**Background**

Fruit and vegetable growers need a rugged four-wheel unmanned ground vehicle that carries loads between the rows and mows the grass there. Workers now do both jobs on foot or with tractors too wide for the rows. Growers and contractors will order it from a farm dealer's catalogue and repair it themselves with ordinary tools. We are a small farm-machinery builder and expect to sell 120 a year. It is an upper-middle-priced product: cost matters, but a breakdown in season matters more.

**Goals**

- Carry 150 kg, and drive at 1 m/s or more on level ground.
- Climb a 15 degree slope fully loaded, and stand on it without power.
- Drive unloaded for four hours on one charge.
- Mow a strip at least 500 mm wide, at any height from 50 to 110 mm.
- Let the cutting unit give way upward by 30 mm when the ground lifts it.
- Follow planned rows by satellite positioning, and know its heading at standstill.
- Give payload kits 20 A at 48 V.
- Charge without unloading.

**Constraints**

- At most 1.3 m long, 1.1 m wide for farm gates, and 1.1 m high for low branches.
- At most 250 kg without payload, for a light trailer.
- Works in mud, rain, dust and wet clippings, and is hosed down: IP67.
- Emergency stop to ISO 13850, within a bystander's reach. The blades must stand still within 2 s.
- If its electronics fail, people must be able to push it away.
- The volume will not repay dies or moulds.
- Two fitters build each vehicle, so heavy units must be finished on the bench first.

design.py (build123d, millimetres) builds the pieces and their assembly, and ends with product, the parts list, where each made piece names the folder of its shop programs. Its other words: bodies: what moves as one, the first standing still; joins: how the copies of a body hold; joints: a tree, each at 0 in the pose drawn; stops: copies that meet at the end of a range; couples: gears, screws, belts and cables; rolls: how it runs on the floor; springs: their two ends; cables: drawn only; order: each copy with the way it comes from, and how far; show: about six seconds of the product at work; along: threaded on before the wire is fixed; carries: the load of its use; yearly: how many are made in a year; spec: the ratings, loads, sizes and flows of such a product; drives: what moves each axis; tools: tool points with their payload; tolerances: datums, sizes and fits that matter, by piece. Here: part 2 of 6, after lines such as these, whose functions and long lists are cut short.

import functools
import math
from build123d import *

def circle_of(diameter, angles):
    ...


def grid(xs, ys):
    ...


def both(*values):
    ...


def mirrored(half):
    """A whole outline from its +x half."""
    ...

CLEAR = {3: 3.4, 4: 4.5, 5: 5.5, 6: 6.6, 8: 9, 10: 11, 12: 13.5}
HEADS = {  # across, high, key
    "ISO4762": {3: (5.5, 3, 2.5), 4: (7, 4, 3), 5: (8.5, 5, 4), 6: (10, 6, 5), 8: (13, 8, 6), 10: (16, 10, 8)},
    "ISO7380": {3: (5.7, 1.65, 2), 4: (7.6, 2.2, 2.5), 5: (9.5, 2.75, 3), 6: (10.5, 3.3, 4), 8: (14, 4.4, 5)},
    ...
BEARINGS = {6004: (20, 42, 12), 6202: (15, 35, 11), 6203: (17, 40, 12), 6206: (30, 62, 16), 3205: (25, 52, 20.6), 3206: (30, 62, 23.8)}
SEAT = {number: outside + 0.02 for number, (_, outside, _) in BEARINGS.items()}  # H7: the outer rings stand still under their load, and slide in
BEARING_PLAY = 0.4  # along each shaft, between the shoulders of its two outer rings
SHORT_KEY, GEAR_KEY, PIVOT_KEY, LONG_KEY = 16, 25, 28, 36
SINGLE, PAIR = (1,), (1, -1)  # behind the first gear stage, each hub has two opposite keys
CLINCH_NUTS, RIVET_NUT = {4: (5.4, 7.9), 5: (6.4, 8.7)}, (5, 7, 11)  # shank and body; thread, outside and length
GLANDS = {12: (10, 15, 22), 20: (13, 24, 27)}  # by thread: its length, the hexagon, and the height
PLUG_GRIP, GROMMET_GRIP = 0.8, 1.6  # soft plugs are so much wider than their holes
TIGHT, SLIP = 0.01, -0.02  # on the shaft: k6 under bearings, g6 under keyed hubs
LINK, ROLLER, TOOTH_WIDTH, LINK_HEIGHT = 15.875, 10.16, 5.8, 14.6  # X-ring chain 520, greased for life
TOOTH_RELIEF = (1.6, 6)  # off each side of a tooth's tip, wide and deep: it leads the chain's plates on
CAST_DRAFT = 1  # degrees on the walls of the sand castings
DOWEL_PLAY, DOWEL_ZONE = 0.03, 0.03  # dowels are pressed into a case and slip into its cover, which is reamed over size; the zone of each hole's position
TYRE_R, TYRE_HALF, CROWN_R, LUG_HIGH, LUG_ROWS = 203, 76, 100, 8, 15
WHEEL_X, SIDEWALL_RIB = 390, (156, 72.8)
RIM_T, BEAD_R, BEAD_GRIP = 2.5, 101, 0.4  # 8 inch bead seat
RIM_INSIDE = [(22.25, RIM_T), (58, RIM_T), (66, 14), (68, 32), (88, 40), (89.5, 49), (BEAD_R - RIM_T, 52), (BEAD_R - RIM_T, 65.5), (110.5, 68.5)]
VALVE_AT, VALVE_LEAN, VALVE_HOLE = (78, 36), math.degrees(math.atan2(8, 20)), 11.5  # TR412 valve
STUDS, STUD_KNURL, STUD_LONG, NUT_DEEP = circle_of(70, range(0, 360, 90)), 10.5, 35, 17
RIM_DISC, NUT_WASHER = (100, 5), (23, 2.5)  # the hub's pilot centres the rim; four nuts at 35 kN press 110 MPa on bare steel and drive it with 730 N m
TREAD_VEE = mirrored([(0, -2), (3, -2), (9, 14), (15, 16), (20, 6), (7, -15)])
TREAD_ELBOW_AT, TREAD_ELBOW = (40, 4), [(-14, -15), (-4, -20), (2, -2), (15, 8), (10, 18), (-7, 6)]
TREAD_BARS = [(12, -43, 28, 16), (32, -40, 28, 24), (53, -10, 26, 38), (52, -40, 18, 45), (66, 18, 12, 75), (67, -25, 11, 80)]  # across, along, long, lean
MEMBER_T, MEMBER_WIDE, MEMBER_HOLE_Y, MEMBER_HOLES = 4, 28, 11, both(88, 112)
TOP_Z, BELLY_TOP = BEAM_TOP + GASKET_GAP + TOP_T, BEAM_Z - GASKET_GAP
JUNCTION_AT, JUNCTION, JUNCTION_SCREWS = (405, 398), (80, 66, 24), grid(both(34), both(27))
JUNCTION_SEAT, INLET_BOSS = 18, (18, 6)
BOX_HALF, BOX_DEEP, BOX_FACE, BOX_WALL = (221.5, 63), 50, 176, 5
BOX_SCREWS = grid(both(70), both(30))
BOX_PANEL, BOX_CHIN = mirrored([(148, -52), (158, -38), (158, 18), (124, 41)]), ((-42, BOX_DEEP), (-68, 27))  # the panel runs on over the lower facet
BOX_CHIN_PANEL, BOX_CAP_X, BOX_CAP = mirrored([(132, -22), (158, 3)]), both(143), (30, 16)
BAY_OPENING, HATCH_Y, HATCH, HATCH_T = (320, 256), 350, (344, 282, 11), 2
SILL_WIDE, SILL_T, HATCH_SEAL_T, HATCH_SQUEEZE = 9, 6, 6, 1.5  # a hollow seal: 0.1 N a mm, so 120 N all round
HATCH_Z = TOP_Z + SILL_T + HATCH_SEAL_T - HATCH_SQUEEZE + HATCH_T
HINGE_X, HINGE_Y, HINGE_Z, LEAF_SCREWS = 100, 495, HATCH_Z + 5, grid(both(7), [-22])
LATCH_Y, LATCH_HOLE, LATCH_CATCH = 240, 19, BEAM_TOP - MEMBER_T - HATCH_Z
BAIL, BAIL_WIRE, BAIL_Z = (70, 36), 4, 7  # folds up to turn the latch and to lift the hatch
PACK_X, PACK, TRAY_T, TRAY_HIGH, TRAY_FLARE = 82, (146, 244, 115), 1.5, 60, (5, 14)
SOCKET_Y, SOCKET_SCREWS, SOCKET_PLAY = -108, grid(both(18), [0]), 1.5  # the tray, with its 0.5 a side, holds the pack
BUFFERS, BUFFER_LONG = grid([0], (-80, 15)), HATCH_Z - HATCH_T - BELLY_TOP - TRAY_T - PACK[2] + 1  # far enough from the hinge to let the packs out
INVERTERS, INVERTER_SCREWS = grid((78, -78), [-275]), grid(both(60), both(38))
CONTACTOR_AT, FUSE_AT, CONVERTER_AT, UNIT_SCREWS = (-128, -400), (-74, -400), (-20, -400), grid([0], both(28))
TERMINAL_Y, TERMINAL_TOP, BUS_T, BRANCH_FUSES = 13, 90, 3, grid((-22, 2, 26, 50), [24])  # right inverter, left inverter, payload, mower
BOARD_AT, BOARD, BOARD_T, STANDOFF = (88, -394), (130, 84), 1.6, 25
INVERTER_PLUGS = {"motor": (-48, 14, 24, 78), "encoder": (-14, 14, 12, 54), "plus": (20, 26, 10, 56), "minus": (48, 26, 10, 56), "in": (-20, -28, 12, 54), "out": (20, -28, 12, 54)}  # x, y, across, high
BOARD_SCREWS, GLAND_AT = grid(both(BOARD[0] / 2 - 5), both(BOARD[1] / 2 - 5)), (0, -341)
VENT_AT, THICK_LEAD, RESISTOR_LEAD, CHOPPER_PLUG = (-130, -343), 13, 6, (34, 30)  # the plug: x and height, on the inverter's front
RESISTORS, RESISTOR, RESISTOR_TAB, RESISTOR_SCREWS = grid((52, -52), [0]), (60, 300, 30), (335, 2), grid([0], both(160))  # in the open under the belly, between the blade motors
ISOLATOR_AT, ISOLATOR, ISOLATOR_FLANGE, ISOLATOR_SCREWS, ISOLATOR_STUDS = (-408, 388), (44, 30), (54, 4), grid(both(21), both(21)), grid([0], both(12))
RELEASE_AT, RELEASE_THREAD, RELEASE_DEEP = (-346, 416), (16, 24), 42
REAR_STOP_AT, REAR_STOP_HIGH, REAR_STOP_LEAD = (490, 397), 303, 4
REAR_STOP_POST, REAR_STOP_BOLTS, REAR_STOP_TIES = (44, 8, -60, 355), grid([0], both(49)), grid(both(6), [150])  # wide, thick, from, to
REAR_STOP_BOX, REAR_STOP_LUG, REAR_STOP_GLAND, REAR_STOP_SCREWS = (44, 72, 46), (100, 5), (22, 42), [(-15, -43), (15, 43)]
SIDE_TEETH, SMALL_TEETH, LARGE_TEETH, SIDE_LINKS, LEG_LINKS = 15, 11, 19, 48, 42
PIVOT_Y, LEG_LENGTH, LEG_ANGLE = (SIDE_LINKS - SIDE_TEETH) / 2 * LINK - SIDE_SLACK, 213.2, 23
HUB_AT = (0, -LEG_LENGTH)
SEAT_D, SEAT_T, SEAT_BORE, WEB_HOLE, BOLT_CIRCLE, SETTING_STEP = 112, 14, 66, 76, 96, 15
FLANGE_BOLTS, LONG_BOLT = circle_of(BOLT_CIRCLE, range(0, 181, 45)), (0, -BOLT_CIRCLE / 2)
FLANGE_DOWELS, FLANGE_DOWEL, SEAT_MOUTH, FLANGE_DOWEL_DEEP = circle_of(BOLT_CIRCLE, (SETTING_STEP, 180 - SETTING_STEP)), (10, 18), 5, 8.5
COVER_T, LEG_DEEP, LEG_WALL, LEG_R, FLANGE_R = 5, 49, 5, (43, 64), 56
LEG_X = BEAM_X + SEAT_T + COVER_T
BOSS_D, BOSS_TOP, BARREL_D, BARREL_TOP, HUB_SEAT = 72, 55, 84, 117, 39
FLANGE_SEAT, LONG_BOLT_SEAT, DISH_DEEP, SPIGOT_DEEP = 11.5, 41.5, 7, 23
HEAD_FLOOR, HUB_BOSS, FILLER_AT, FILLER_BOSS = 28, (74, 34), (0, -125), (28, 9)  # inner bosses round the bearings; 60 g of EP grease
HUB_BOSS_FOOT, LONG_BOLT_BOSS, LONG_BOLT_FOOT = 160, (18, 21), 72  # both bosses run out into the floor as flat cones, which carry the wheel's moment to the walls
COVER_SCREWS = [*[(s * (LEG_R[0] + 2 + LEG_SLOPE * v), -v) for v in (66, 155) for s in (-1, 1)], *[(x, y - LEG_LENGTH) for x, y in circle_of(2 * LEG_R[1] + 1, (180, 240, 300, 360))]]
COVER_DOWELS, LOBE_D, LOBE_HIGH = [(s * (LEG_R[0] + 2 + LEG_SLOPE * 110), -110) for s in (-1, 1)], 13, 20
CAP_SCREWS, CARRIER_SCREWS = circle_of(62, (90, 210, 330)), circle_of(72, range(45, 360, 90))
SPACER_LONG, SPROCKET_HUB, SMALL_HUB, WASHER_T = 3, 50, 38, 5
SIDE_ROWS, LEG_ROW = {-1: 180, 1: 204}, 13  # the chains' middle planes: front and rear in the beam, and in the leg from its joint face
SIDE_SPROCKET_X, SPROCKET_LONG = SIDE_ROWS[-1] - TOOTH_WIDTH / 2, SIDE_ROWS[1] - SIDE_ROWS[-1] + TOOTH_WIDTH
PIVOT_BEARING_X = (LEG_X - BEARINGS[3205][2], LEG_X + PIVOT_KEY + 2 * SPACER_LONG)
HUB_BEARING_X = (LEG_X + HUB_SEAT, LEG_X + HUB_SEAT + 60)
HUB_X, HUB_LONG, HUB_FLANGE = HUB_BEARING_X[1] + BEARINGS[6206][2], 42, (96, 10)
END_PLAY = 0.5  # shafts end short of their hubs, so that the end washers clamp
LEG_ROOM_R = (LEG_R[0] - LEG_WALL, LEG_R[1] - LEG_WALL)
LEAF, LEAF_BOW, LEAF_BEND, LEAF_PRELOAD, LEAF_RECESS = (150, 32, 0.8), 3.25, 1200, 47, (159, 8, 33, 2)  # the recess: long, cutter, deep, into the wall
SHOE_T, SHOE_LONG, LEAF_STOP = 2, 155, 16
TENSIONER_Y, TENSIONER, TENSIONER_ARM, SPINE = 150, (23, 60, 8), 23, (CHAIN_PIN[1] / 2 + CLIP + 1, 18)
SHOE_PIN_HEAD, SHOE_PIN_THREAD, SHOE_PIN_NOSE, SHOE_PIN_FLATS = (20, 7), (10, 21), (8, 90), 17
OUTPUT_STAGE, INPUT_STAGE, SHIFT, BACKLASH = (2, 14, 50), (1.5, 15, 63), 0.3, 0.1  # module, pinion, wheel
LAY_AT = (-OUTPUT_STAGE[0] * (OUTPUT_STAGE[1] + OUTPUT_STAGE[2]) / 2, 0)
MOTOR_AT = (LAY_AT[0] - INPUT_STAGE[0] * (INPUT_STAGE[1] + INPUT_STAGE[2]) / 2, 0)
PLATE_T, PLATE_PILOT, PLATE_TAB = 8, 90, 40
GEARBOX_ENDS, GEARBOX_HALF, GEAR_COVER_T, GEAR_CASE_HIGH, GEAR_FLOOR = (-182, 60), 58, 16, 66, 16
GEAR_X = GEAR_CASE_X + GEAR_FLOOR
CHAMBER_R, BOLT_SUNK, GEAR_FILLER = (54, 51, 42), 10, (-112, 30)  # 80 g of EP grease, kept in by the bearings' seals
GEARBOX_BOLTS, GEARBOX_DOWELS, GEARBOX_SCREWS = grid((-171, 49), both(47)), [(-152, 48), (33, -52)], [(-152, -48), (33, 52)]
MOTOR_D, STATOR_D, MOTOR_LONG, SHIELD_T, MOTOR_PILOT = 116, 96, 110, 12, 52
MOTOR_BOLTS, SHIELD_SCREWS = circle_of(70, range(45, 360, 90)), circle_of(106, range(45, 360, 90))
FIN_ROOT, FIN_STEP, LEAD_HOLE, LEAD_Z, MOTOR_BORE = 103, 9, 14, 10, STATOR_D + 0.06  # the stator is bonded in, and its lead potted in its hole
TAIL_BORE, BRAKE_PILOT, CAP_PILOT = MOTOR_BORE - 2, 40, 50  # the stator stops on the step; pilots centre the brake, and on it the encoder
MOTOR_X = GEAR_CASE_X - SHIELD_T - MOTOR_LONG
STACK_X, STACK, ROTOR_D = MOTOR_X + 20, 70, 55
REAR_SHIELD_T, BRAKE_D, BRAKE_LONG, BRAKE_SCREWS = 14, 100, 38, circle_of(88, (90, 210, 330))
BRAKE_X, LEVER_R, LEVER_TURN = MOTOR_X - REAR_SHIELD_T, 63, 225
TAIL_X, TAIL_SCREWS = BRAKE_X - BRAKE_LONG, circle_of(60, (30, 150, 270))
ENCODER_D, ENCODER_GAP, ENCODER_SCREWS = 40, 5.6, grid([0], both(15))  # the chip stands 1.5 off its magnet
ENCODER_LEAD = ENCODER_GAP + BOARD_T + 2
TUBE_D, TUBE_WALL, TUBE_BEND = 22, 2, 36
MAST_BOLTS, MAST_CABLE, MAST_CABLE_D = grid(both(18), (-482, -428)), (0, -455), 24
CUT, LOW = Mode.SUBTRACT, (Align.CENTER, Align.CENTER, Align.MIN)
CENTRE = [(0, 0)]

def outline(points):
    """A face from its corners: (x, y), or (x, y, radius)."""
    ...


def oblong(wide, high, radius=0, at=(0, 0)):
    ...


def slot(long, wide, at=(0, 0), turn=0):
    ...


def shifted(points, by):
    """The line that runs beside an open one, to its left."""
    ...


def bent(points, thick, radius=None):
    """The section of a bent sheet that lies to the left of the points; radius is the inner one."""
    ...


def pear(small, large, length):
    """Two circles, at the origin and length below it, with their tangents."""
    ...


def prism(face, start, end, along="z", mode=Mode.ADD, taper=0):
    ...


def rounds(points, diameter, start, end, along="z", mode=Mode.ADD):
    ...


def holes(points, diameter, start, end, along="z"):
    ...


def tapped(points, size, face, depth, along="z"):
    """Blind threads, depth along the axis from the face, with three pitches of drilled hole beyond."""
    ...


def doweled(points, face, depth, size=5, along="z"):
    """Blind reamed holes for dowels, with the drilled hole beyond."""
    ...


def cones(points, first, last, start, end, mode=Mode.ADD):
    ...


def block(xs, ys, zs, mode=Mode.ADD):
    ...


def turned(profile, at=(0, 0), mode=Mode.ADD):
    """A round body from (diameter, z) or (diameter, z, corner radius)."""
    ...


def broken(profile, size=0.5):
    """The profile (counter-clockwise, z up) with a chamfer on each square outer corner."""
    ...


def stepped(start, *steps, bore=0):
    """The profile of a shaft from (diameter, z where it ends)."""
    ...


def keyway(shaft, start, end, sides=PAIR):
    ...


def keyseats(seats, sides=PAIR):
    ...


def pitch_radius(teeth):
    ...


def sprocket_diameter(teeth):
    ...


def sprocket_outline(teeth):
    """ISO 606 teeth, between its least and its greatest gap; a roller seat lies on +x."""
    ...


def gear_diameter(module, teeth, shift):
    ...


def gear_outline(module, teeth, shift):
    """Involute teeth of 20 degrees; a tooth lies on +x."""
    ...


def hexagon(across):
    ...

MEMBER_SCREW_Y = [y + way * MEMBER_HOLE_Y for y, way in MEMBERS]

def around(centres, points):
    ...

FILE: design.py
def box_body(inset, front):
    """The faceted outer shape of an end box, or its room."""
    (x, y), k = (v - inset for v in BOX_HALF), 0.4 * inset
    with BuildPart() as p:
        prism(outline(mirrored([(x - 14, -y), (x, 14 - y), (x, y - 9), (x - 9, y)])), 0, BOX_DEEP - front, taper=1.5)
        prism(outline(mirrored([(x + 5, -1), (x + 5, 20 - k), (BOX_FACE - k, BOX_DEEP - inset), (0, BOX_DEEP - inset)])), -y, y, "y", Mode.INTERSECT)
        prism(outline([(-y - 5, -1), (y + 5, -1), (y + 5, 32 - k), (52 - k, BOX_DEEP - inset), (k + BOX_CHIN[0][0], BOX_DEEP - inset), (inset + BOX_CHIN[1][0], BOX_CHIN[1][1] - k)]), -x, x, "x", Mode.INTERSECT)
    return p.part


def end_box_room():
    with BuildPart() as p:
        add(box_body(BOX_WALL + 1, BOX_WALL + 3))
        fillet(p.edges().filter_by(lambda e: e.center().Z > 0.1), 3)
        cones(BOX_SCREWS, 14, 17, 0, BOX_DEEP, CUT)
    return p.part


def end_box_casting():
    facet = Vector(BOX_HALF[0] + 5 - BOX_FACE, 0, 20 - BOX_DEEP)
    with BuildPart() as p:
        add(box_body(0, 0))
        add(end_box_room(), mode=CUT)
        prism(outline(BOX_PANEL), BOX_DEEP, BOX_DEEP - 3.5, mode=CUT, taper=45)
        for side in (-1, 1):
            on = Plane((side * (BOX_FACE + 0.52 * facet.X), 3, BOX_DEEP + 0.52 * facet.Z), x_dir=(side * facet.X, 0, facet.Z), z_dir=(-side * facet.Z, 0, facet.X))
            extrude(on * outline([(-19, -38), (-19, 38), (2, 42), (16, 36), (16, -36), (2, -42)]), amount=2, dir=-on.z_dir, taper=45, mode=CUT)
        slope = Vector(0, *BOX_CHIN[0]) - Vector(0, *BOX_CHIN[1])
        chin = Plane((0, *BOX_CHIN[0]), x_dir=(1, 0, 0), z_dir=(0, -slope.Z, slope.Y))
        extrude(chin * outline(BOX_CHIN_PANEL), amount=2, dir=-chin.z_dir, taper=45, mode=CUT)
        prism(outline(mirrored([(95, 50), (118, 66)])), BOX_DEEP, 40, mode=CUT, taper=12)
        for x in BOX_CAP_X:
            prism(oblong(*BOX_CAP, at=(x, 54)), BOX_DEEP, BOX_DEEP - 1.5, mode=CUT, taper=30)
    return p.part


def make_end_box():
    with BuildPart() as p:
        add(end_box_casting())
        tapped(BOX_SCREWS, 6, 0, 15)
    return p.part


def make_grommet(long, leads):
    """A rubber plug with a tight hole for each cable"""
    with BuildPart() as p:
        turned([(0, -long), (MAST_CABLE_D - 1, -long), (MAST_CABLE_D + GROMMET_GRIP, 1.5 - long), (MAST_CABLE_D + GROMMET_GRIP, 0), (31, 0), (31, 2), (0, 2)])
        for diameter, at in leads:
            holes([at], diameter, -long, 2)
    return p.part


INLET_AT, INLET_FACE = [(0, JUNCTION[2] / 2)], -JUNCTION[1] / 2 - INLET_BOSS[1]


def make_junction_box():
    with BuildPart() as p:
        prism(oblong(*JUNCTION[:2], 4), 0, JUNCTION[2])
        prism(oblong(JUNCTION[0] - 26, JUNCTION[1] - 8, 3), 0, JUNCTION[2] - 3, mode=CUT)
        holes(JUNCTION_SCREWS, CLEAR[4], 0, JUNCTION[2])
        for x, y in JUNCTION_SCREWS:
            prism(oblong(18, 18, 4, (x + math.copysign(4.5, x), y + math.copysign(4.5, y))), JUNCTION_SEAT, JUNCTION[2], mode=CUT)
        rounds(INLET_AT, INLET_BOSS[0], INLET_FACE, -JUNCTION[1] / 2, "y")
        holes(INLET_AT, 12, INLET_FACE, 0, "y")
    return p.part


def make_charge_inlet():
    """A capped socket on a short lead, which hangs from the junction box."""
    with BuildPart() as p:
        turned([(0, -8), (12, -8), (12, 0), (14, 0), (14, 8), (8, 13), (8, 24), (12, 27), (12, 38), (14, 38), (14, 46, 1), (0, 46)])
        prism(hexagon(15), 0, 4)
    return p.part


# Battery bay
def tray(wide, long, deep, thick, flanges=4, flare=None):
    """A pan with its outer face on z = 0 and its flanges below; with three, it is open to +y. flare: how far and over what height their rims lean out."""
    wall = lambda half: [(half + flare[0], -deep), (half, flare[1] - deep), (half, 0)] if flare else [(half, -deep), (half, 0)]
    prism(bent(mirrored(wall(wide / 2)), thick), *both(long / 2 - 2 * thick), "y")
    prism(bent(mirrored(wall(long / 2))[4 - flanges:], thick), *both(wide / 2 - 2 * thick), "x")
    holes(grid(both(wide / 2 - 2 * thick), both(long / 2 - 2 * thick)), thick, -thick, 0)


def make_hatch():
    with BuildPart() as p:
        tray(*HATCH, HATCH_T, 3)
        holes(around(grid(both(HINGE_X), [HINGE_Y - HATCH_Y]), LEAF_SCREWS), CLINCH_NUTS[4][0], -HATCH_T, 0)
        holes([(0, LATCH_Y - HATCH_Y)], LATCH_HOLE, -HATCH_T, 0)
    return p.part


def bay_frame(inner, outer):
    """A band round the opening, between these distances from its edge."""
    edge = lambda out: oblong(*(side + 2 * out for side in BAY_OPENING), out + 2)
    return edge(outer) - edge(inner)


def make_hatch_sill():
    with BuildPart() as p:
        prism(bay_frame(0, SILL_WIDE), 0, SILL_T)
    return p.part


def make_hatch_seal():
    """Drawn pressed down, to 0.3 more than it sits."""
    high = HATCH_SEAL_T - HATCH_SQUEEZE + 0.3
    with BuildPart() as p:
        prism(bay_frame(0, SILL_WIDE), 0, high)
        fillet(p.faces().sort_by(Axis.Z)[-1].edges(), 1.5)
        prism(bay_frame(1.2, SILL_WIDE - 1.2), 1.2, high - 1.2, mode=CUT)
    return p.part


def make_hinge_base():
    foot = TOP_Z - HINGE_Z
    with BuildPart() as p:
        block(both(20), (-3, 18), (foot, foot + 3))
        for side in (-1, 1):
            block((side * 12, side * 20), (-3, 2.5), (foot, 0))
            rounds(CENTRE, 8, side * 12, side * 20, "x")
        rounds(CENTRE, 4, -12, 12, "x")
        holes(grid(both(MEMBER_HOLES[3] - HINGE_X), [MEMBER_SCREW_Y[3] - HINGE_Y]), CLEAR[4], foot, foot + 3)
    return p.part


def make_hinge_leaf():
    seat = HATCH_Z - HINGE_Z
    with BuildPart() as p:
        block(both(11.9), (-28, -1), (seat, seat + 3))
        rounds(CENTRE, 8, -11.9, 11.9, "x")
        holes(CENTRE, 4, -12, 12, "x")
        holes(LEAF_SCREWS, CLEAR[4], seat, seat + 3)
    return p.part


def make_latch_body():
    with BuildPart() as p:
        turned([(10.1, -18), (LATCH_HOLE, -18), (LATCH_HOLE, 0), (26, 0), (23, 3), (10.1, 3)])
    return p.part


def make_latch_knob():
    with BuildPart() as p:
        turned([(0, LATCH_CATCH), (10, LATCH_CATCH), (10, 3.1), (14, 3.1), (14, 5), (0, 5)])
        block(both(6), both(3.5), (4, BAIL_Z + 3.5))
        holes([(0, BAIL_Z)], BAIL_WIRE + 0.1, -7, 7, "x")
        block(both(3.5), both(3.5), (LATCH_CATCH - 2.8, LATCH_CATCH))
        holes(CENTRE, 4, LATCH_CATCH - 3, LATCH_CATCH + 8)
    return p.part


def make_latch_bail():
    with BuildPart() as p:
        with BuildSketch(Plane.YZ):
            Circle(BAIL_WIRE / 2)
        sweep(path=oblong(*BAIL, 10, (0, BAIL[1] / 2)).outer_wire())
    return p.part


def make_latch_cam():
    """Its ramps draw the hatch down by 5."""
    with BuildPart() as p:
        prism(outline(mirrored([(2, -3), (14, -8), (14, -5), (2, 0)])), -32, -8, "y")
        rounds(CENTRE, 64, -8, 0, mode=Mode.INTERSECT)
        rounds(CENTRE, 20, -3, 0)
        block(both(3.55), both(3.55), (-3, 0), CUT)
    return p.part


def make_battery_buffer():
    with BuildPart() as p:
        cones(CENTRE, 30, 16, 0, -BUFFER_LONG)
    return p.part


def make_battery_tray():
    """Drawn upside down. Its front is two tabs, one on each side of the socket."""
    wide, long = (side + 1 + 2 * TRAY_T for side in PACK[:2])
    with BuildPart() as p:
        tray(wide, long, TRAY_HIGH, TRAY_T, flare=TRAY_FLARE)
        block(both(29), (long / 2 - 3 * TRAY_T, long), (-2 * TRAY_HIGH, 0), CUT)
        holes(around([(0, -SOCKET_Y)], SOCKET_SCREWS), CLEAR[5], -TRAY_T, 0)
    return p.part


def make_battery_socket():
    with BuildPart() as p:
        block(both(26), both(12), (0, 18))
        block(both(20), both(7), (18, 30))
        chamfer(p.faces().sort_by(Axis.Z)[-1].edges(), 2)
        block(both(20), (-37, 0), (9, 18))
        block(both(20), (-37, -22), (9, 72))
        holes(SOCKET_SCREWS, 5, 0, 12)
    return p.part


def make_battery():
    with BuildPart() as p:
        prism(oblong(*PACK[:2], 8), 4, PACK[2])
        chamfer(p.faces().sort_by(Axis.Z)[0].edges(), 3)
        for x in both(62):
            block((x - 5, x + 5), both(105), (0, 4))
        block(both(26 + SOCKET_PLAY), (-PACK[1], SOCKET_Y + 12 + SOCKET_PLAY), (0, 19), CUT)
        prism(oblong(40 + 2 * SOCKET_PLAY, 14 + 2 * SOCKET_PLAY, at=(0, SOCKET_Y)), 18, 30, mode=CUT)
        block(both(35), both(65), (PACK[2] - 30, PACK[2]), CUT)
        block(both(10), both(65), (PACK[2] - 9, PACK[2]))
    return p.part


# Electrics
def make_inverter():
    with BuildPart() as p:
        block(both(70), both(47), (0, 12))
        prism(oblong(134, 88, 6), 12, 46)
        for x, y, diameter, high in INVERTER_PLUGS.values():
            rounds([(x, y)], diameter, 46, high)
        rounds([CHOPPER_PLUG], 12, -46, -40, "y")
        holes(INVERTER_SCREWS, 5, 0, 11)
    return p.part


def make_braking_resistor():
    (wide, long, high), (over, thick) = RESISTOR, RESISTOR_TAB
    with BuildPart() as p:
        block(both(wide / 2), both(long / 2), (0, high))
        for x in range(-24, 25, 8):
            block((x - 2, x + 2), both(long / 2), (high - 2, high), CUT)
        prism(oblong(wide - 20, over, 3), 0, thick)
        holes(RESISTOR_SCREWS, CLEAR[5], 0, thick)
    return p.part


def make_isolator():
    (across, deep), (side, thick) = ISOLATOR, ISOLATOR_FLANGE
    with BuildPart() as p:
        prism(oblong(side, side, 5), 0, thick)
        turned(stepped(-deep, (across, 0), (30, 8)))
        rounds(ISOLATOR_STUDS, 10, -deep - 18, -deep)
        holes(CENTRE, 10.1, -10, 8)
        holes(ISOLATOR_SCREWS, CLEAR[4], 0, thick)
    return p.part


def make_isolator_knob():
    with BuildPart() as p:
        turned(stepped(-10, (10, 8.1), (28, 14)))
        prism(oblong(9, 40, 3), 12, 28)
        holes([(13, 21)], 7, -5, 5, "x")  # for a padlock
    return p.part


def make_contactor():
    with BuildPart() as p:
        block(both(22), both(35), (0, 11))
        rounds(CENTRE, 42, 11, 48)
        block(both(24), both(24), (48, 76))
        rounds(grid([0], both(TERMINAL_Y)), 10, 76, TERMINAL_TOP)
        holes([(0, TERMINAL_Y)], 6, TERMINAL_TOP - 11, TERMINAL_TOP)
        holes(UNIT_SCREWS, 5, 0, 11)
    return p.part


def make_fuse_block():
    with BuildPart() as p:
        prism(oblong(20, 34, 3, (0, 8)), 0, BUS_T)
        prism(oblong(94, 20, 3, (14, BRANCH_FUSES[0][1])), 0, BUS_T)
        for at in BRANCH_FUSES:
            prism(oblong(22, 20, 2, at), BUS_T, 14)
        rounds(BRANCH_FUSES, 10, 14, 31)
        holes(CENTRE, CLEAR[6], 0, BUS_T)
    return p.part


def make_fuse():
    with BuildPart() as p:
        prism(oblong(32, 76, 4), 0, 22)
        block(both(9), both(12), (22, 32))
        rounds(grid([0], both(24)), 10, 22, 38)
        holes(UNIT_SCREWS, 5, 0, 11)
    return p.part


def make_converter():
    with BuildPart() as p:
        block(both(30), both(37), (0, 32))
        for x in range(-24, 25, 8):
            block((x - 2, x + 2), both(37), (22, 32), CUT)
        holes(UNIT_SCREWS, 5, 0, 11)
    return p.part


def make_gland(thread, lead):
    long, across, high = GLANDS[thread]
    with BuildPart() as p:
        turned([(0, -long), (thread, -long), (thread, 0), (thread - 1, 0), (thread - 1, 7), (across + 2, 7), (across + 2, high - 6), (thread - 1, high), (0, high)])
        prism(hexagon(across), 0, 5)
        holes(CENTRE, lead, -long, high)
    return p.part


def make_vent():
    with BuildPart() as p:
        rounds(CENTRE, 12, -10, 0)
        prism(hexagon(17), 0, 4)
        turned([(0, 4), (16, 4), (16, 8, 2), (0, 8)])
        holes(CENTRE, 6, -10, 3)
    return p.part


def make_release_handle():
    """Pulled and turned, it holds both brakes off so that the robot can be pushed; its switch then opens the stop circuit. Drawn pushed in, as one piece"""
    thread, long = RELEASE_THREAD
    with BuildPart() as p:
        turned(stepped(-RELEASE_DEEP, (thread - 2, -long), (thread, 0), (8, 32)))
        prism(hexagon(22), 0, 5)
        rounds([(0, 32)], 12, -24, 24, "y")
    return p.part


def make_stop_post():
    """Origin: on the side panel, midway between its bolts. The button's lead is tied to it"""
    wide, thick, low, high = REAR_STOP_POST
    with BuildPart() as p:
        prism(oblong(wide, high - low, 6, (0, (low + high) / 2)), 0, thick)
        holes(REAR_STOP_BOLTS, CLEAR[6], 0, thick)
        holes(CENTRE, MAST_CABLE_D, 0, thick)
        holes(REAR_STOP_TIES, CLEAR[5], 0, thick)
        holes(around([(0, REAR_STOP_HIGH)], REAR_STOP_SCREWS), 4, 0, thick)
    return p.part


def make_stop_box():
    (wide, high, deep), (long, thick), (depth, reach) = REAR_STOP_BOX, REAR_STOP_LUG, REAR_STOP_GLAND
    with BuildPart() as p:
        prism(oblong(wide, long, 6), 0, thick)
        prism(oblong(wide, high, 4), 0, deep)
        rounds([(0, depth)], 12, -reach, -high / 2, "y")
        holes(REAR_STOP_SCREWS, CLEAR[4], 0, thick)
    return p.part


def make_stop_head():
    with BuildPart() as p:
        turned([(0, 0), (24, 0), (24, 6), (40, 6), (40, 18, 3), (0, 18)])
    return p.part


def make_control_board():
    with BuildPart() as p:
        prism(oblong(*BOARD), 0, BOARD_T)
        holes(BOARD_SCREWS, 3.2, 0, BOARD_T)
    return p.part


def make_encoder_board():
    with BuildPart() as p:
        rounds(CENTRE, ENCODER_D, 0, BOARD_T)
        holes(ENCODER_SCREWS, 2.7, 0, BOARD_T)
    return p.part


# Gearbox
GEARBOX_FACE = (GEARBOX_ENDS[1] - GEARBOX_ENDS[0], 2 * GEARBOX_HALF, 10, (sum(GEARBOX_ENDS) / 2, 0))
RACE_RELIEF = (32, 1)


def gear_chamber():
    with BuildSketch() as sketch:
        for near, far, r, big in ((LAY_AT[0], 0, *CHAMBER_R[1::-1]), (MOTOR_AT[0], LAY_AT[0], *CHAMBER_R[:0:-1])):
            add(Pos(near, 0) * Rot(0, 0, 90) * pear(r, big, far - near))
    return sketch.face()


def bearing_seat(at, number, face, way, relief=True, play=0):
    """A seat with a lead-in, sunk into the face; its floor touches the outer ring only."""
    d, deep = SEAT[number], BEARINGS[number][2] + play
    holes([at], d, face, face + way * deep)
    cones([at], d + 1, d, face, face + way * 0.5, CUT)
    if relief:
        holes([at], RACE_RELIEF[0], face, face + way * (deep + RACE_RELIEF[1]))


def make_gear_case():
    with BuildPart() as p:
        prism(oblong(*GEARBOX_FACE), 0, GEAR_CASE_HIGH)
        prism(gear_chamber(), GEAR_FLOOR, GEAR_CASE_HIGH, mode=CUT)
        for at in (CENTRE[0], LAY_AT):
            bearing_seat(at, 6004, GEAR_FLOOR, -1)
        holes([MOTOR_AT], MOTOR_PILOT, 0, GEAR_FLOOR)
        holes(around([MOTOR_AT], MOTOR_BOLTS), CLEAR[6], 0, GEAR_FLOOR)
        holes(around([MOTOR_AT], MOTOR_BOLTS), 11, GEAR_FLOOR - 7, GEAR_FLOOR)
        holes(GEARBOX_BOLTS, CLEAR[8], 0, GEAR_CASE_HIGH)
        holes(GEARBOX_BOLTS, 14, 0, BOLT_SUNK)
        doweled(GEARBOX_DOWELS, GEAR_CASE_HIGH, -6)
        tapped(GEARBOX_SCREWS, 5, GEAR_CASE_HIGH, -12)
        holes([GEAR_FILLER], 10, 0, GEARBOX_HALF, "y")
    return p.part


OUTPUT_SEAT, SEAT_LIP, GEAR_PILOT_D = 22, 44, PLATE_PILOT - 0.3


def make_gear_cover():
    with BuildPart() as p:
        prism(oblong(*GEARBOX_FACE), 0, GEAR_COVER_T)
        rounds(CENTRE, GEAR_PILOT_D, GEAR_COVER_T, GEAR_COVER_T + PLATE_T)
        bearing_seat(CENTRE[0], 3205, 0, 1, False)
        holes(CENTRE, SEAT[3205], 0, OUTPUT_SEAT)
        holes(CENTRE, SEAT_LIP, 0, GEAR_COVER_T + PLATE_T)
        bearing_seat(LAY_AT, 6004, 0, 1, play=BEARING_PLAY)
        holes(GEARBOX_BOLTS, CLEAR[8], 0, GEAR_COVER_T)
        holes(GEARBOX_DOWELS, 5 + DOWEL_PLAY, 0, GEAR_COVER_T)
        holes(GEARBOX_SCREWS, CLEAR[5], 0, GEAR_COVER_T)
        holes(GEARBOX_SCREWS, 10, GEAR_COVER_T - 6, GEAR_COVER_T)
    return p.part


# Shafts in the gearbox have their origin at the floor of its chamber.
WHEEL_GEAR_Z, WHEEL_GEAR_WIDE, INPUT_GEAR_WIDE, INPUT_GEAR_HUB = 22, 26, 16, (25, 2)
OUTPUT_BEARING_Z = WHEEL_GEAR_Z + WHEEL_GEAR_WIDE + SPACER_LONG
OUTPUT_NOSE_X = GEAR_X + OUTPUT_BEARING_Z + BEARINGS[3205][2] + SPACER_LONG
OUTPUT_END = SIDE_SPROCKET_X + SPROCKET_LONG - END_PLAY - GEAR_X

OUTPUT_STEPS = [(20 + TIGHT, 0), (26.5, WHEEL_GEAR_Z), (25 + TIGHT, OUTPUT_BEARING_Z + 21), (25 + SLIP, OUTPUT_END)]
OUTPUT_SEATS = [(25, WHEEL_GEAR_Z + WHEEL_GEAR_WIDE / 2, GEAR_KEY), (25, OUTPUT_END - 20, LONG_KEY)]
END_THREAD = 14


def make_output_shaft():
    with BuildPart() as p:
        turned(stepped(-12, *OUTPUT_STEPS))
        keyseats(OUTPUT_SEATS)
        tapped(CENTRE, 6, OUTPUT_END, -END_THREAD)
    return p.part


OUTPUT_GEAR, INPUT_GEAR = (OUTPUT_STAGE[0], OUTPUT_STAGE[2], -SHIFT), (INPUT_STAGE[0], INPUT_STAGE[2], -SHIFT)
LAY_PINION, MOTOR_PINION = (*OUTPUT_STAGE[:2], SHIFT), (*INPUT_STAGE[:2], SHIFT)
LAY_PINION_Z, LAY_END = (INPUT_GEAR_WIDE + 2 * INPUT_GEAR_HUB[1], 49), GEAR_CASE_HIGH - GEAR_FLOOR
LAY_STEPS = [(20 + TIGHT, LAY_PINION_Z[0]), (gear_diameter(*LAY_PINION), LAY_PINION_Z[1]), (24, LAY_END), (20 + TIGHT, LAY_END + 12)]
LAY_SEATS = [(20, 9, SHORT_KEY)]


def make_output_gear():
    with BuildPart() as p:
        prism(gear_outline(*OUTPUT_GEAR), 0, WHEEL_GEAR_WIDE)
        holes(CENTRE, 25, 0, WHEEL_GEAR_WIDE)
        keyway(25, 0, WHEEL_GEAR_WIDE)
    return p.part


def make_input_gear():
    """The keyways cut right through the hub's two noses"""
    with BuildPart() as p:
        prism(gear_outline(*INPUT_GEAR), INPUT_GEAR_HUB[1], INPUT_GEAR_HUB[1] + INPUT_GEAR_WIDE)
        rounds(CENTRE, INPUT_GEAR_HUB[0], 0, LAY_PINION_Z[0])
        holes(CENTRE, 20, 0, LAY_PINION_Z[0])
        keyway(20, 0, LAY_PINION_Z[0])
    return p.part


def make_layshaft():
    with BuildPart() as p:
        turned(stepped(-12, LAY_STEPS[0], (22, LAY_PINION_Z[1]), *LAY_STEPS[2:]))
        prism(gear_outline(*LAY_PINION), *LAY_PINION_Z)
        keyseats(LAY_SEATS)
    return p.part


# Motor
MOTOR_PINION_Z, FRONT_BEARING_Z, REAR_BEARING_Z = (1, 19), -17, MOTOR_X + 3 - GEAR_X
MOTOR_END = TAIL_X + 3 - GEAR_X
MOTOR_STEPS = [(15 + SLIP, REAR_BEARING_Z - 12), (15 + TIGHT, REAR_BEARING_Z), (17 + TIGHT, FRONT_BEARING_Z + 12), (19.5, MOTOR_PINION_Z[0]), (gear_diameter(*MOTOR_PINION), MOTOR_PINION_Z[1])]
MOTOR_SEATS = [(17, STACK_X + STACK / 2 - GEAR_X, SHORT_KEY), (15, BRAKE_X - 12 - GEAR_X, SHORT_KEY)]
MAGNET_PIN, MAGNET_SUNK, MAGNET_HEAD = 6, 5, (8, 6)


def make_encoder_magnet():
    with BuildPart() as p:
        turned(stepped(-MAGNET_SUNK, (MAGNET_PIN, 0), MAGNET_HEAD))
    return p.part


def make_motor_shaft():
    with BuildPart() as p:
        turned(stepped(MOTOR_END, *MOTOR_STEPS[:3], (MOTOR_STEPS[3][0], MOTOR_PINION_Z[1])))
        prism(gear_outline(*MOTOR_PINION), *MOTOR_PINION_Z)
        keyseats(MOTOR_SEATS, SINGLE)
        holes(CENTRE, MAGNET_PIN + 0.1, MOTOR_END, MOTOR_END + MAGNET_SUNK)
    return p.part


def motor_section():
    """Fins between four ribs for the screws; the fins give way to the lead hole on +x."""
    points = []
    for a, half in sorted([*[(q + 45, 6) for q in range(0, 360, 90)], *[(q + k * FIN_STEP + s * 4, 1.3) for q in range(0, 360, 90) for s in (-1, 1) for k in (s * 0.7, s * 1.45, s * 2.2, s * 2.95)]]):
        points += [*circle_of(FIN_ROOT, [a - half - 0.4]), *circle_of(MOTOR_D, [a - half + 0.2, a + half - 0.2]), *circle_of(FIN_ROOT, [a + half + 0.4])]
    return points


def make_motor_case():
    with BuildPart() as p:
        prism(outline(motor_section()), 0, MOTOR_LONG)
        holes(CENTRE, TAIL_BORE, 0, MOTOR_LONG)
        holes(CENTRE, MOTOR_BORE, STACK_X - MOTOR_X, MOTOR_LONG)
        cones(CENTRE, MOTOR_BORE + 1, MOTOR_BORE, MOTOR_LONG, MOTOR_LONG - 0.5, CUT)
        tapped(SHIELD_SCREWS, 4, 0, 11)
        tapped(SHIELD_SCREWS, 4, MOTOR_LONG, -11)
        holes([(0, LEAD_Z)], LEAD_HOLE, 0, MOTOR_D, "x")
    return p.part


SHIELD_SPIGOT, TAIL_SPIGOT, SHIELD_SEAT, SPRING_ROOM = MOTOR_BORE - 0.06, TAIL_BORE - 0.06, 7, 0.7
FRONT_SHIELD = broken([(SEAT[6203], -SHIELD_T - 3), (SHIELD_SPIGOT, -SHIELD_T - 3), (SHIELD_SPIGOT, -SHIELD_T), (MOTOR_D, -SHIELD_T), (MOTOR_D, 0), (MOTOR_PILOT - 0.04, 0), (MOTOR_PILOT - 0.04, 15), (30, 15), (30, 11), (SEAT[6203], 11)])
REAR_SHIELD = broken([
    (20, -REAR_SHIELD_T - 1.5), (BRAKE_PILOT - 0.04, -REAR_SHIELD_T - 1.5), (BRAKE_PILOT - 0.04, -REAR_SHIELD_T), (MOTOR_D, -REAR_SHIELD_T), (MOTOR_D, 0),
    (TAIL_SPIGOT, 0), (TAIL_SPIGOT, 3), (SEAT[6202], 3), (SEAT[6202], -8 - SPRING_ROOM), (20, -8 - SPRING_ROOM)])


def make_front_shield():
    with BuildPart() as p:
        turned(FRONT_SHIELD)
        holes(SHIELD_SCREWS, CLEAR[4], -SHIELD_T, 0)
        holes(SHIELD_SCREWS, 8, SHIELD_SEAT - SHIELD_T, 0)
        holes(MOTOR_BOLTS, 6, -SHIELD_T - 3, 0)
    return p.part


def make_rear_shield():
    with BuildPart() as p:
        turned(REAR_SHIELD)
        holes(SHIELD_SCREWS, CLEAR[4], -REAR_SHIELD_T, 0)
        holes(SHIELD_SCREWS, 8, -REAR_SHIELD_T, -SHIELD_SEAT)
        tapped(BRAKE_SCREWS, 5, -REAR_SHIELD_T, 9)
    return p.part


def make_bearing_spring():
    """Behind the floating 6202; 1.2 high when free. Drawn 0.2 higher than its room."""
    high = SPRING_ROOM + 0.2
    with BuildPart() as p:
        turned([(22.4, 0), (34.6, high - 0.5), (34.6, high), (22.4, 0.5)])
    return p.part


def make_stator():
    with BuildPart() as p:
        turned([(ROTOR_D + 1.2, 0), (62, 0), (62, -14, 5), (88, -14, 5), (88, 0), (STATOR_D, 0), (STATOR_D, STACK), (88, STACK), (88, STACK + 14, 5), (62, STACK + 14, 5), (62, STACK), (ROTOR_D + 1.2, STACK)])
    return p.part


def make_rotor():
    sleeve = GEAR_X + FRONT_BEARING_Z - STACK_X
    with BuildPart() as p:
        turned([(16.97, 0), (ROTOR_D, 0), (ROTOR_D, STACK), (24, STACK), (24, sleeve), (16.97, sleeve)])
        holes(circle_of(38, range(18, 360, 36)), 7, 0, STACK)
        keyway(17, 0, sleeve, SINGLE)
    return p.part


def make_brake_body():
    """z runs from the motor's tail outward. A Bowden cable stops on the first lug and pulls the second, the release lever."""
    with BuildPart() as p:
        turned([(BRAKE_D, 0), (BRAKE_D, BRAKE_LONG), (30, BRAKE_LONG), (30, 11.2), (74, 11.2), (74, 3.8), (BRAKE_PILOT, 3.8), (BRAKE_PILOT, 0)])
        holes(CENTRE, CAP_PILOT, BRAKE_LONG - 2, BRAKE_LONG)
        holes(BRAKE_SCREWS, CLEAR[5], 0, BRAKE_LONG)
        holes(TAIL_SCREWS, 3, BRAKE_LONG - 10, BRAKE_LONG)
        for z in (0, 24):
            prism(Rot(0, 0, LEVER_TURN) * oblong(20, 8, 2, (LEVER_R - 6, 0)), z, z + 5)
        rounds(circle_of(2 * LEVER_R, [LEVER_TURN]), 2, 5, 24)
    return p.part


def make_brake_disc():
    with BuildPart() as p:
        turned([(15, 2), (26, 2), (26, 4), (72, 4), (72, 11), (26, 11), (26, 22), (15, 22)])
        keyway(15, 2, 22, SINGLE)
    return p.part


def make_encoder_cap():
    nest = ENCODER_D + 0.2
    with BuildPart() as p:
        turned([(44, -1.8), (CAP_PILOT - 0.2, -1.8), (CAP_PILOT - 0.2, 0), (70, 0), (70, 4), (52, 4), (52, 16, 2), (0, 16), (0, 13.5), (nest, 13.5), (nest, 4), (44, 2)])
        rounds(ENCODER_SCREWS, 6, ENCODER_GAP + BOARD_T, 14)
        holes(ENCODER_SCREWS, 1.8, ENCODER_GAP, 14.5)
        holes(TAIL_SCREWS, CLEAR[3], 0, 4)
        prism(oblong(9, 5, 1, (0, ENCODER_LEAD)), -30, -18, "x", CUT)  # the plug's way to its socket
    return p.part


# Chain drive
# Sprockets: teeth, bore, the hub's diameter and ends, and where each row of teeth starts
LEG_ROW_Z = LEG_ROW - TOOTH_WIDTH / 2
SIDE_SPROCKET = (SIDE_TEETH, 25, SPROCKET_HUB, (0, SPROCKET_LONG), [0])
DRIVE_SPROCKET = (SIDE_TEETH, 25, SPROCKET_HUB, (OUTPUT_NOSE_X - SIDE_SPROCKET_X, SPROCKET_LONG), [0, SPROCKET_LONG - TOOTH_WIDTH])
SMALL_SPROCKET = (SMALL_TEETH, 25, SMALL_HUB, (SPACER_LONG, SPACER_LONG + PIVOT_KEY), [LEG_ROW_Z])
WHEEL_SPROCKET = (LARGE_TEETH, 30, SPROCKET_HUB, (0, HUB_SEAT), [LEG_ROW_Z])


def sprocket_blank(teeth, bore, hub, ends, rows):
    """The wheel sprocket has a nose that bears on its bearing's inner ring."""
    tip, (start, end), nose = sprocket_diameter(teeth), ends, (40, 1.5)
    near = [(bore + 1, start), (hub - 1, start), (hub, start + 0.5), (hub, rows[0])] if start < rows[0] else [(bore + 1, start)]
    side = [(hub, 0), (tip - 2 * TOOTH_RELIEF[1], 0), (tip, TOOTH_RELIEF[0])]
    tooth = [*side, *[(d, TOOTH_WIDTH - z) for d, z in side[::-1]]]
    rim = [(d, row + z) for row in rows for d, z in tooth][1:-1]
    hub_end = [(hub, end - nose[1]), (nose[0], end - nose[1]), (nose[0], end)] if teeth == LARGE_TEETH else [(hub, end - 0.5), (hub - 1, end)]
    far = [(hub, rows[-1] + TOOTH_WIDTH), *hub_end] if len(rows) == 1 else []
    return [(bore, start + 0.5), *near, *rim, *far, (bore + 1, end), (bore, end - 0.5)]


def sprocket(teeth, bore, hub, ends, rows):
    with BuildPart() as p:
        turned(sprocket_blank(teeth, bore, hub, ends, rows))
        prism(oblong(200, 200) - sprocket_outline(teeth), *ends, mode=CUT)
        keyway(bore, *ends)
    return p.part


def make_side_sprocket():
    return sprocket(*SIDE_SPROCKET)


def make_drive_sprocket():
    return sprocket(*DRIVE_SPROCKET)


def make_small_sprocket():
    return sprocket(*SMALL_SPROCKET)


def make_wheel_sprocket():
    return sprocket(*WHEEL_SPROCKET)


def washer_profile(diameter):
    across, high, _ = HEADS["ISO10642"][6]
    return [(CLEAR[6], 0), (diameter - 1, 0), (diameter, 0.5), (diameter, WASHER_T - 0.5), (diameter - 1, WASHER_T), (across, WASHER_T), (CLEAR[6], WASHER_T - (across - CLEAR[6]) / 2)]


SPACER, END_WASHER, HUB_WASHER = stepped(0, (32, SPACER_LONG), bore=25.5), washer_profile(31), washer_profile(38)


def make_spacer():
    with BuildPart() as p:
        turned(SPACER)
    return p.part


def make_end_washer():
    with BuildPart() as p:
        turned(END_WASHER)
    return p.part


def make_hub_washer():
    with BuildPart() as p:
        turned(HUB_WASHER)
    return p.part


LEAF_LINE = [(0, -LEAF[0] / 2), (-LEAF_BOW, 0), (0, LEAF[0] / 2)]


def make_chain_leaf():
    """Its ends lie on x = 0, and it bows toward -x. Drawn pressed back by a tight run."""
    with BuildPart() as p:
        prism(bent(LEAF_LINE, LEAF[2], LEAF_BEND), 0, LEAF[1])
    return p.part


def make_chain_shoe():
    """Lies between the leaf and the chain; the same stops hold both."""
    line = [((x + LEAF_BOW) * SHOE_LONG / LEAF[0] - LEAF_BOW, y * SHOE_LONG / LEAF[0]) for x, y in LEAF_LINE]
    with BuildPart() as p:
        prism(bent(shifted(line, LEAF[2]), SHOE_T, LEAF_BEND + LEAF[2]), 0, LEAF[1])
    return p.part


def make_side_tensioner():
    """Origin: between the runs. It is open on the side away from its spine, and a rib on each shoe runs between the chain's plates. Drawn with both runs straight"""
    (wide, long, thick), (near, side), r = TENSIONER, SPINE, pitch_radius(SIDE_TEETH)
    inner = r + LINK_HEIGHT / 2
    with BuildPart() as p:
        for s in PAIR:
            prism(outline(mirrored([(long / 2 - 12, s * inner), (long / 2, s * (inner + thick / 2)), (long / 2, s * (inner + thick))])), -wide / 2, near, "x")
            prism(outline(mirrored([(long / 2 - 16, s * (r + ROLLER / 2)), (long / 2 - 12, s * inner)])), *both(TOOTH_WIDTH / 2), "x")
        block((near, near + side), both(side / 2), both(inner + thick / 2))
        holes([(TENSIONER_ARM, 0)], SHOE_PIN_NOSE[0] + 0.4, *both(inner + thick))
    return p.part


SHOE_PIN = stepped(-SHOE_PIN_HEAD[1], (SHOE_PIN_HEAD[0], 0), SHOE_PIN_THREAD, SHOE_PIN_NOSE)


def make_shoe_pin():
    """Screws up through the belly and a weld nut"""
    with BuildPart() as p:
        turned(SHOE_PIN)
        for s in PAIR:
            block((s * SHOE_PIN_FLATS / 2, s * SHOE_PIN_HEAD[0]), both(SHOE_PIN_HEAD[0]), (-SHOE_PIN_HEAD[1], 0), CUT)
    return p.part


# Leg. Case and cover have their origin on the pivot, in their joint face.
WALL_LEAN = math.degrees(math.asin((LEG_ROOM_R[1] - LEG_ROOM_R[0]) / LEG_LENGTH))
LEAF_SEATS = [Rot(0, 0, s * WALL_LEAN) * Pos(s * (LEG_ROOM_R[0] + LEAF_RECESS[3]), -LEG_LENGTH / 2) * Rot(0, 0, 90 - 90 * s) for s in PAIR]
LEAF_STOPS = [tuple((seat * Pos(-5, -s * (LEAF[0] + LEAF_STOP + 4) / 2)).position)[:2] for seat, s in zip(LEAF_SEATS, PAIR)]


def leg_case_room():
    floor = LEG_DEEP - LEG_WALL
    with BuildPart() as p:
        prism(pear(*LEG_ROOM_R, LEG_LENGTH), 0, floor, taper=1.5)
        cones([HUB_AT], HUB_BOSS[0], HUB_BOSS_FOOT, HUB_BOSS[1], floor, CUT)
        walls = [edge for face in p.faces() if face.bounding_box().min.Z < 1 for edge in face.edges()]
        fillet([edge for edge in walls if edge.bounding_box().min.Z > HUB_BOSS[1]], 3)
        cones([LONG_BOLT], *LONG_BOLT_BOSS, 0, floor, CUT)
        cones([LONG_BOLT], LONG_BOLT_BOSS[0], LONG_BOLT_FOOT, HUB_BOSS[1], floor, CUT)
        prism(oblong(120, 80, at=(0, 11)), HEAD_FLOOR, floor, mode=CUT, taper=-2)
        cones(CENTRE, 68, 69, HEAD_FLOOR, floor, CUT)
        cones(LEAF_STOPS, LEAF_STOP, LEAF_STOP + 2, HEAD_FLOOR, floor, CUT)
    return p.part


def leg_case_casting():
    floor, shrink = LEG_DEEP - LEG_WALL, lambda high: 2 * high * math.tan(math.radians(CAST_DRAFT))
    with BuildPart() as p:
        prism(pear(*LEG_R, LEG_LENGTH), 0, LEG_DEEP, taper=CAST_DRAFT)
        fillet(p.faces().sort_by(Axis.Z)[-1].edges(), 3.5)
        turned([(0, 0), (2 * FLANGE_R, 0), (2 * FLANGE_R - 0.4, 8), (2 * LEG_R[0] - 4, 25), (0, 25)])
        cones(CENTRE, BOSS_D, BOSS_D - 0.4, floor, BOSS_TOP)
        turned([(0, floor), (BARREL_D + 12, floor), (BARREL_D + 12, LEG_DEEP), (BARREL_D + shrink(BARREL_TOP - LEG_DEEP), LEG_DEEP, 4), (BARREL_D, BARREL_TOP), (0, BARREL_TOP)], HUB_AT)
        cones([*COVER_SCREWS, *COVER_DOWELS], LOBE_D, LOBE_D - 1, 0, LOBE_HIGH)
        add(leg_case_room(), mode=CUT)
        cones([HUB_AT], 52, 57, HUB_SEAT + 2, BARREL_TOP, CUT)
    return p.part


HUB_HOLE = 54


def make_leg_case():
    with BuildPart() as p:
        add(leg_case_casting())
        bearing_seat(CENTRE[0], 3205, BOSS_TOP, -1, False)
        holes(CENTRE, SEAT[3205], HEAD_FLOOR, BOSS_TOP)
        bearing_seat(HUB_AT, 6206, BARREL_TOP, -1, False)
        holes([HUB_AT], SEAT[6206], HUB_SEAT, BARREL_TOP)
        holes([HUB_AT], HUB_HOLE, 0, HUB_SEAT)
        holes([*FLANGE_BOLTS, LONG_BOLT], CLEAR[8], 0, LEG_DEEP)
        holes(FLANGE_BOLTS, 14, FLANGE_SEAT, LEG_DEEP)
        holes([LONG_BOLT], 14, LONG_BOLT_SEAT, LEG_DEEP)
        tapped(CAP_SCREWS, 4, BOSS_TOP, -9)
        tapped(around([HUB_AT], CARRIER_SCREWS), 4, BARREL_TOP, -12)
        tapped(COVER_SCREWS, 5, 0, 12.5)
        doweled(COVER_DOWELS, 0, 7)
        doweled(FLANGE_DOWELS, 0, FLANGE_DOWEL_DEEP, FLANGE_DOWEL[0])
        long, cutter, deep, _ = LEAF_RECESS
        for seat in LEAF_SEATS:
            prism(seat * slot(long, cutter, (-cutter / 2, 0), 90), 0, deep, mode=CUT)
    return p.part


LEG_SPIGOT_D, HUB_SEAL = SEAT_BORE - 0.1, (45, 60)


def leg_cover_room():
    with BuildPart() as p:
        turned([(0, 0), (0, -DISH_DEEP), (2 * LEG_R[1] - 32, -DISH_DEEP, 3), (2 * LEG_R[1] - 22, 0)], HUB_AT)
        cones(CENTRE, SEAT_LIP - 5, SEAT_LIP - 7, 0, COVER_T - SPIGOT_DEEP)
    return p.part


def leg_cover_casting(stock=0):
    """stock is left on the spigot and on the face that sits on the frame."""
    with BuildPart() as p:
        prism(pear(*LEG_R, LEG_LENGTH), 0, -COVER_T, taper=2)
        cones(CENTRE, 2 * FLANGE_R, 2 * FLANGE_R - 0.4, 0, -COVER_T - stock)
        cones([*COVER_SCREWS, *COVER_DOWELS], LOBE_D, LOBE_D - 0.4, 0, -COVER_T)
        dish = [(0, 0), (2 * LEG_R[1] - 14, 0), (2 * LEG_R[1] - 14, -COVER_T + 0.5), (2 * LEG_R[1] - 24, -COVER_T - DISH_DEEP, 3), (0, -COVER_T - DISH_DEEP)]
        turned(dish, HUB_AT)
        cones([FILLER_AT], FILLER_BOSS[0] + 2, FILLER_BOSS[0], -COVER_T, -FILLER_BOSS[1])
        if stock:
            cones(CENTRE, LEG_SPIGOT_D + 2 * stock + 1, LEG_SPIGOT_D + 2 * stock, -COVER_T, -SPIGOT_DEEP - stock)
        else:
            turned(stepped(-SPIGOT_DEEP, (LEG_SPIGOT_D, -COVER_T + 1)))
        add(leg_cover_room(), mode=CUT)
    return p.part


def make_leg_cover():
    with BuildPart() as p:
        add(leg_cover_casting())
        bearing_seat(CENTRE[0], 3205, 0, -1, False)
        holes(CENTRE, SEAT_LIP, -SPIGOT_DEEP, 0)
        holes([FILLER_AT], 16, -FILLER_BOSS[1], 0)
        holes([*FLANGE_BOLTS, LONG_BOLT], CLEAR[8], -COVER_T, 0)
        holes(COVER_SCREWS, CLEAR[5], -COVER_T, 0)
        holes(COVER_DOWELS, 5 + DOWEL_PLAY, -COVER_T, 0)
        holes(FLANGE_DOWELS, FLANGE_DOWEL[0] + DOWEL_PLAY, -COVER_T, 0)
    return p.part


PIVOT_CAP = broken([(36, 0), (70, 0), (70, 4), (51.5, 4), (50, 10), (44, 10), (44, 9), (0, 9), (0, 6.5), (36, 6.5)])
CARRIER_NOSE, CARRIER_SEAT = BARREL_TOP + LEG_X - HUB_BEARING_X[1] - BEARINGS[6206][2] - BEARING_PLAY, 5.5
SEAL_CARRIER = broken([(HUB_HOLE, -CARRIER_NOSE), (61.9, -CARRIER_NOSE), (61.9, 0), (BARREL_D, 0), (BARREL_D, 10), (HUB_SEAL[1], 10), (HUB_SEAL[1], 3), (HUB_HOLE, 3)])


def make_pivot_cap():
    with BuildPart() as p:
        turned(PIVOT_CAP)
        holes(CAP_SCREWS, CLEAR[4], 0, 4)
    return p.part


def make_seal_carrier():
    with BuildPart() as p:
        turned(SEAL_CARRIER)
        holes(CARRIER_SCREWS, CLEAR[4], 0, 10)
        holes(CARRIER_SCREWS, 8, CARRIER_SEAT, 10)
    return p.part


PIVOT_START = SIDE_SPROCKET_X + END_PLAY - LEG_X
PIVOT_END = PIVOT_BEARING_X[1] + BEARINGS[3205][2] - LEG_X
PIVOT_STEPS = [(25 + SLIP, SIDE_SPROCKET_X + SPROCKET_LONG - LEG_X), (31, PIVOT_BEARING_X[0] - LEG_X), (25 + TIGHT, PIVOT_END - END_PLAY)]
PIVOT_SEATS = [(25, PIVOT_START + 14.7, PIVOT_KEY), (25, SPACER_LONG + PIVOT_KEY / 2, PIVOT_KEY)]


def make_pivot_shaft():
    with BuildPart() as p:
        turned(stepped(PIVOT_START, *PIVOT_STEPS))
        keyseats(PIVOT_SEATS)
        tapped(CENTRE, 6, PIVOT_START, END_THREAD)
        tapped(CENTRE, 6, PIVOT_STEPS[-1][1], -END_THREAD)
    return p.part


AXLE_START, AXLE_THREAD, AXLE_WASHER = END_PLAY, (20, 1.5), (20.5, 43, 3)
AXLE_STEPS = [(30 + SLIP, HUB_SEAT), (30 + TIGHT, HUB_SEAT + BEARINGS[3206][2]), (38, HUB_BEARING_X[1] - LEG_X), (30 + TIGHT, HUB_X - LEG_X), (30 + SLIP, HUB_X + HUB_LONG - 2 - LEG_X), (AXLE_THREAD[0], HUB_X + HUB_LONG + 28 - LEG_X)]
AXLE_RELIEF = (17.6, AXLE_STEPS[-2][1], AXLE_STEPS[-2][1] + 4)
AXLE_SEATS = [(30, 20, LONG_KEY), (30, HUB_X + 20 - LEG_X, LONG_KEY)]


def make_hub_shaft():
    with BuildPart() as p:
        turned(stepped(AXLE_START, *AXLE_STEPS))
        root, near, far = AXLE_RELIEF
        turned([(root, near), (AXLE_THREAD[0] + 2, near), (AXLE_THREAD[0] + 2, far), (root, far)], mode=CUT)
        keyseats(AXLE_SEATS)
        tapped(CENTRE, 6, AXLE_START, END_THREAD)
    return p.part


HUB_FACE = WHEEL_X - RIM_T - HUB_X
HUB = stepped(0, (40, 2), (HUB_SEAL[0], HUB_FACE - HUB_FLANGE[1]), (HUB_FLANGE[0], HUB_FACE), (44, HUB_LONG), bore=30)


def make_hub():
    with BuildPart() as p:
        turned(HUB)
        holes(STUDS, STUD_KNURL, HUB_FACE - HUB_FLANGE[1], HUB_FACE)
        keyway(30, 0, HUB_LONG)
    return p.part


AXLE_RING = stepped(0, AXLE_WASHER[1:], bore=AXLE_WASHER[0])


def make_axle_washer():
    """Bedded in sealant, it shuts the hub's bore and keyways."""
    with BuildPart() as p:
        turned(AXLE_RING)
    return p.part


# Wheel
VALVE_PLACE = Pos(VALVE_AT[0], 0, VALVE_AT[1]) * Rot(0, -VALVE_LEAN, 0)


def rim_section():
    """Each rim is two spun halves, welded back to back"""
    return bent(RIM_INSIDE[::-1], RIM_T)


def rim_half(outer):
    with BuildPart() as p:
        revolve(Plane.XZ * rim_section(), Axis.Z)
        holes(STUDS, CLEAR[10], 0, RIM_T)
        if outer:
            with Locations(VALVE_PLACE):
                Cylinder(VALVE_HOLE / 2, 10, mode=CUT)
    return p.part


def make_outer_rim():
    return rim_half(True)


def make_inner_rim():
    return rim_half(False)


def make_rim_disc():
    """Thickens the wheel's centre under the nuts."""
    across, thick = RIM_DISC
    with BuildPart() as p:
        rounds(CENTRE, across, 0, thick)
        holes(CENTRE, 2 * RIM_INSIDE[0][0], 0, thick)
        holes(STUDS, CLEAR[10], 0, thick)
    return p.part


def make_valve():
    with BuildPart() as p:
        turned([(0, -6), (15, -6), (15, -RIM_T - 0.3), (VALVE_HOLE, -RIM_T - 0.3), (VALVE_HOLE, 0.4), (13, 0.8), (8, 12), (7, 15), (9, 15), (9, 26), (0, 26)])
    return p.part


def make_tyre():
    crown = TYRE_R - LUG_HIGH
    on_crown = lambda across, out=0: (crown - CROWN_R + (CROWN_R + out) * math.cos(across / CROWN_R), (CROWN_R + out) * math.sin(across / CROWN_R))
    below = lambda p: (p[0], -p[1])
    with BuildSketch() as carcass:
        with BuildLine():
            for flip in (below, tuple):
                Polyline(*map(flip, [(112, 58), (BEAD_R + 3, 54), (BEAD_R - BEAD_GRIP, 54), (BEAD_R - BEAD_GRIP, 60), (BEAD_R + 2.5, 63.8), (111.5, 65.8), (113, 70)]))
                ThreePointArc(*map(flip, [(113, 70), (140, TYRE_HALF), on_crown(76)]))
                ThreePointArc(*map(flip, [(112, 58), (140, TYRE_HALF - 5), on_crown(74, -6)]))
            ThreePointArc(below(on_crown(76)), on_crown(0), on_crown(76))
            ThreePointArc(below(on_crown(74, -6)), on_crown(0, -6), on_crown(74, -6))
        make_face()
        with Locations(*grid([SIDEWALL_RIB[0]], both(SIDEWALL_RIB[1]))):
            Circle(2)
    shapes, row = [(0, 0, outline(TREAD_VEE))], []
    for s in (-1, 1):
        shapes += [(s * TREAD_ELBOW_AT[0], TREAD_ELBOW_AT[1], outline([(s * u, v) for u, v in TREAD_ELBOW[::s]]))]
        shapes += [(s * across, along, Rot(0, 0, -s * lean) * oblong(10, long)) for across, along, long, lean in TREAD_BARS]
    for across, along, face in shapes:
        (r, z), a = on_crown(across), across / CROWN_R
        on = Plane((r, 0, z), x_dir=(-math.sin(a), 0, math.cos(a)), z_dir=(math.cos(a), 0, math.sin(a)))
        with BuildPart() as lug:
            extrude(on.offset(-4) * face, amount=4 + LUG_HIGH * math.cos(1.3 * a), dir=on.z_dir)
        row.append(Rot(0, 0, -math.degrees(along / crown)) * lug.part)
    with BuildPart() as p:
        revolve(Rot(0, 0, 7) * (Plane.XZ * carcass.face()), Axis.Z)
        add([Rot(0, 0, 360 * k / LUG_ROWS - 90) * lug for k in range(LUG_ROWS) for lug in row], clean=False)
    return p.part


# Bumper. Its hoop and uprights have their origin in the middle of the top rail.
def pipe(points, diameter):
    with BuildLine() as path:
        FilletPolyline(*points, radius=TUBE_BEND) if len(points) > 2 else Line(*points)
    with BuildPart() as p:
        with BuildSketch(Plane(points[0], z_dir=Vector(points[1]) - Vector(points[0]))):
            Circle(diameter / 2)
            Circle(diameter / 2 - TUBE_WALL, mode=CUT)
        sweep(path=path.wire())
    return p.part


def held_back(points, first, last):
    """The centre line, with its ends short of the axes of the tubes that they are notched to."""
    spots = [Vector(p) for p in points]
    return [spots[0] + (spots[1] - spots[0]).normalized() * first, *spots[1:-1], spots[-1] + (spots[-2] - spots[-1]).normalized() * last]


def handed(points, side):
    return [(side * x, y, z) for x, y, z in points]
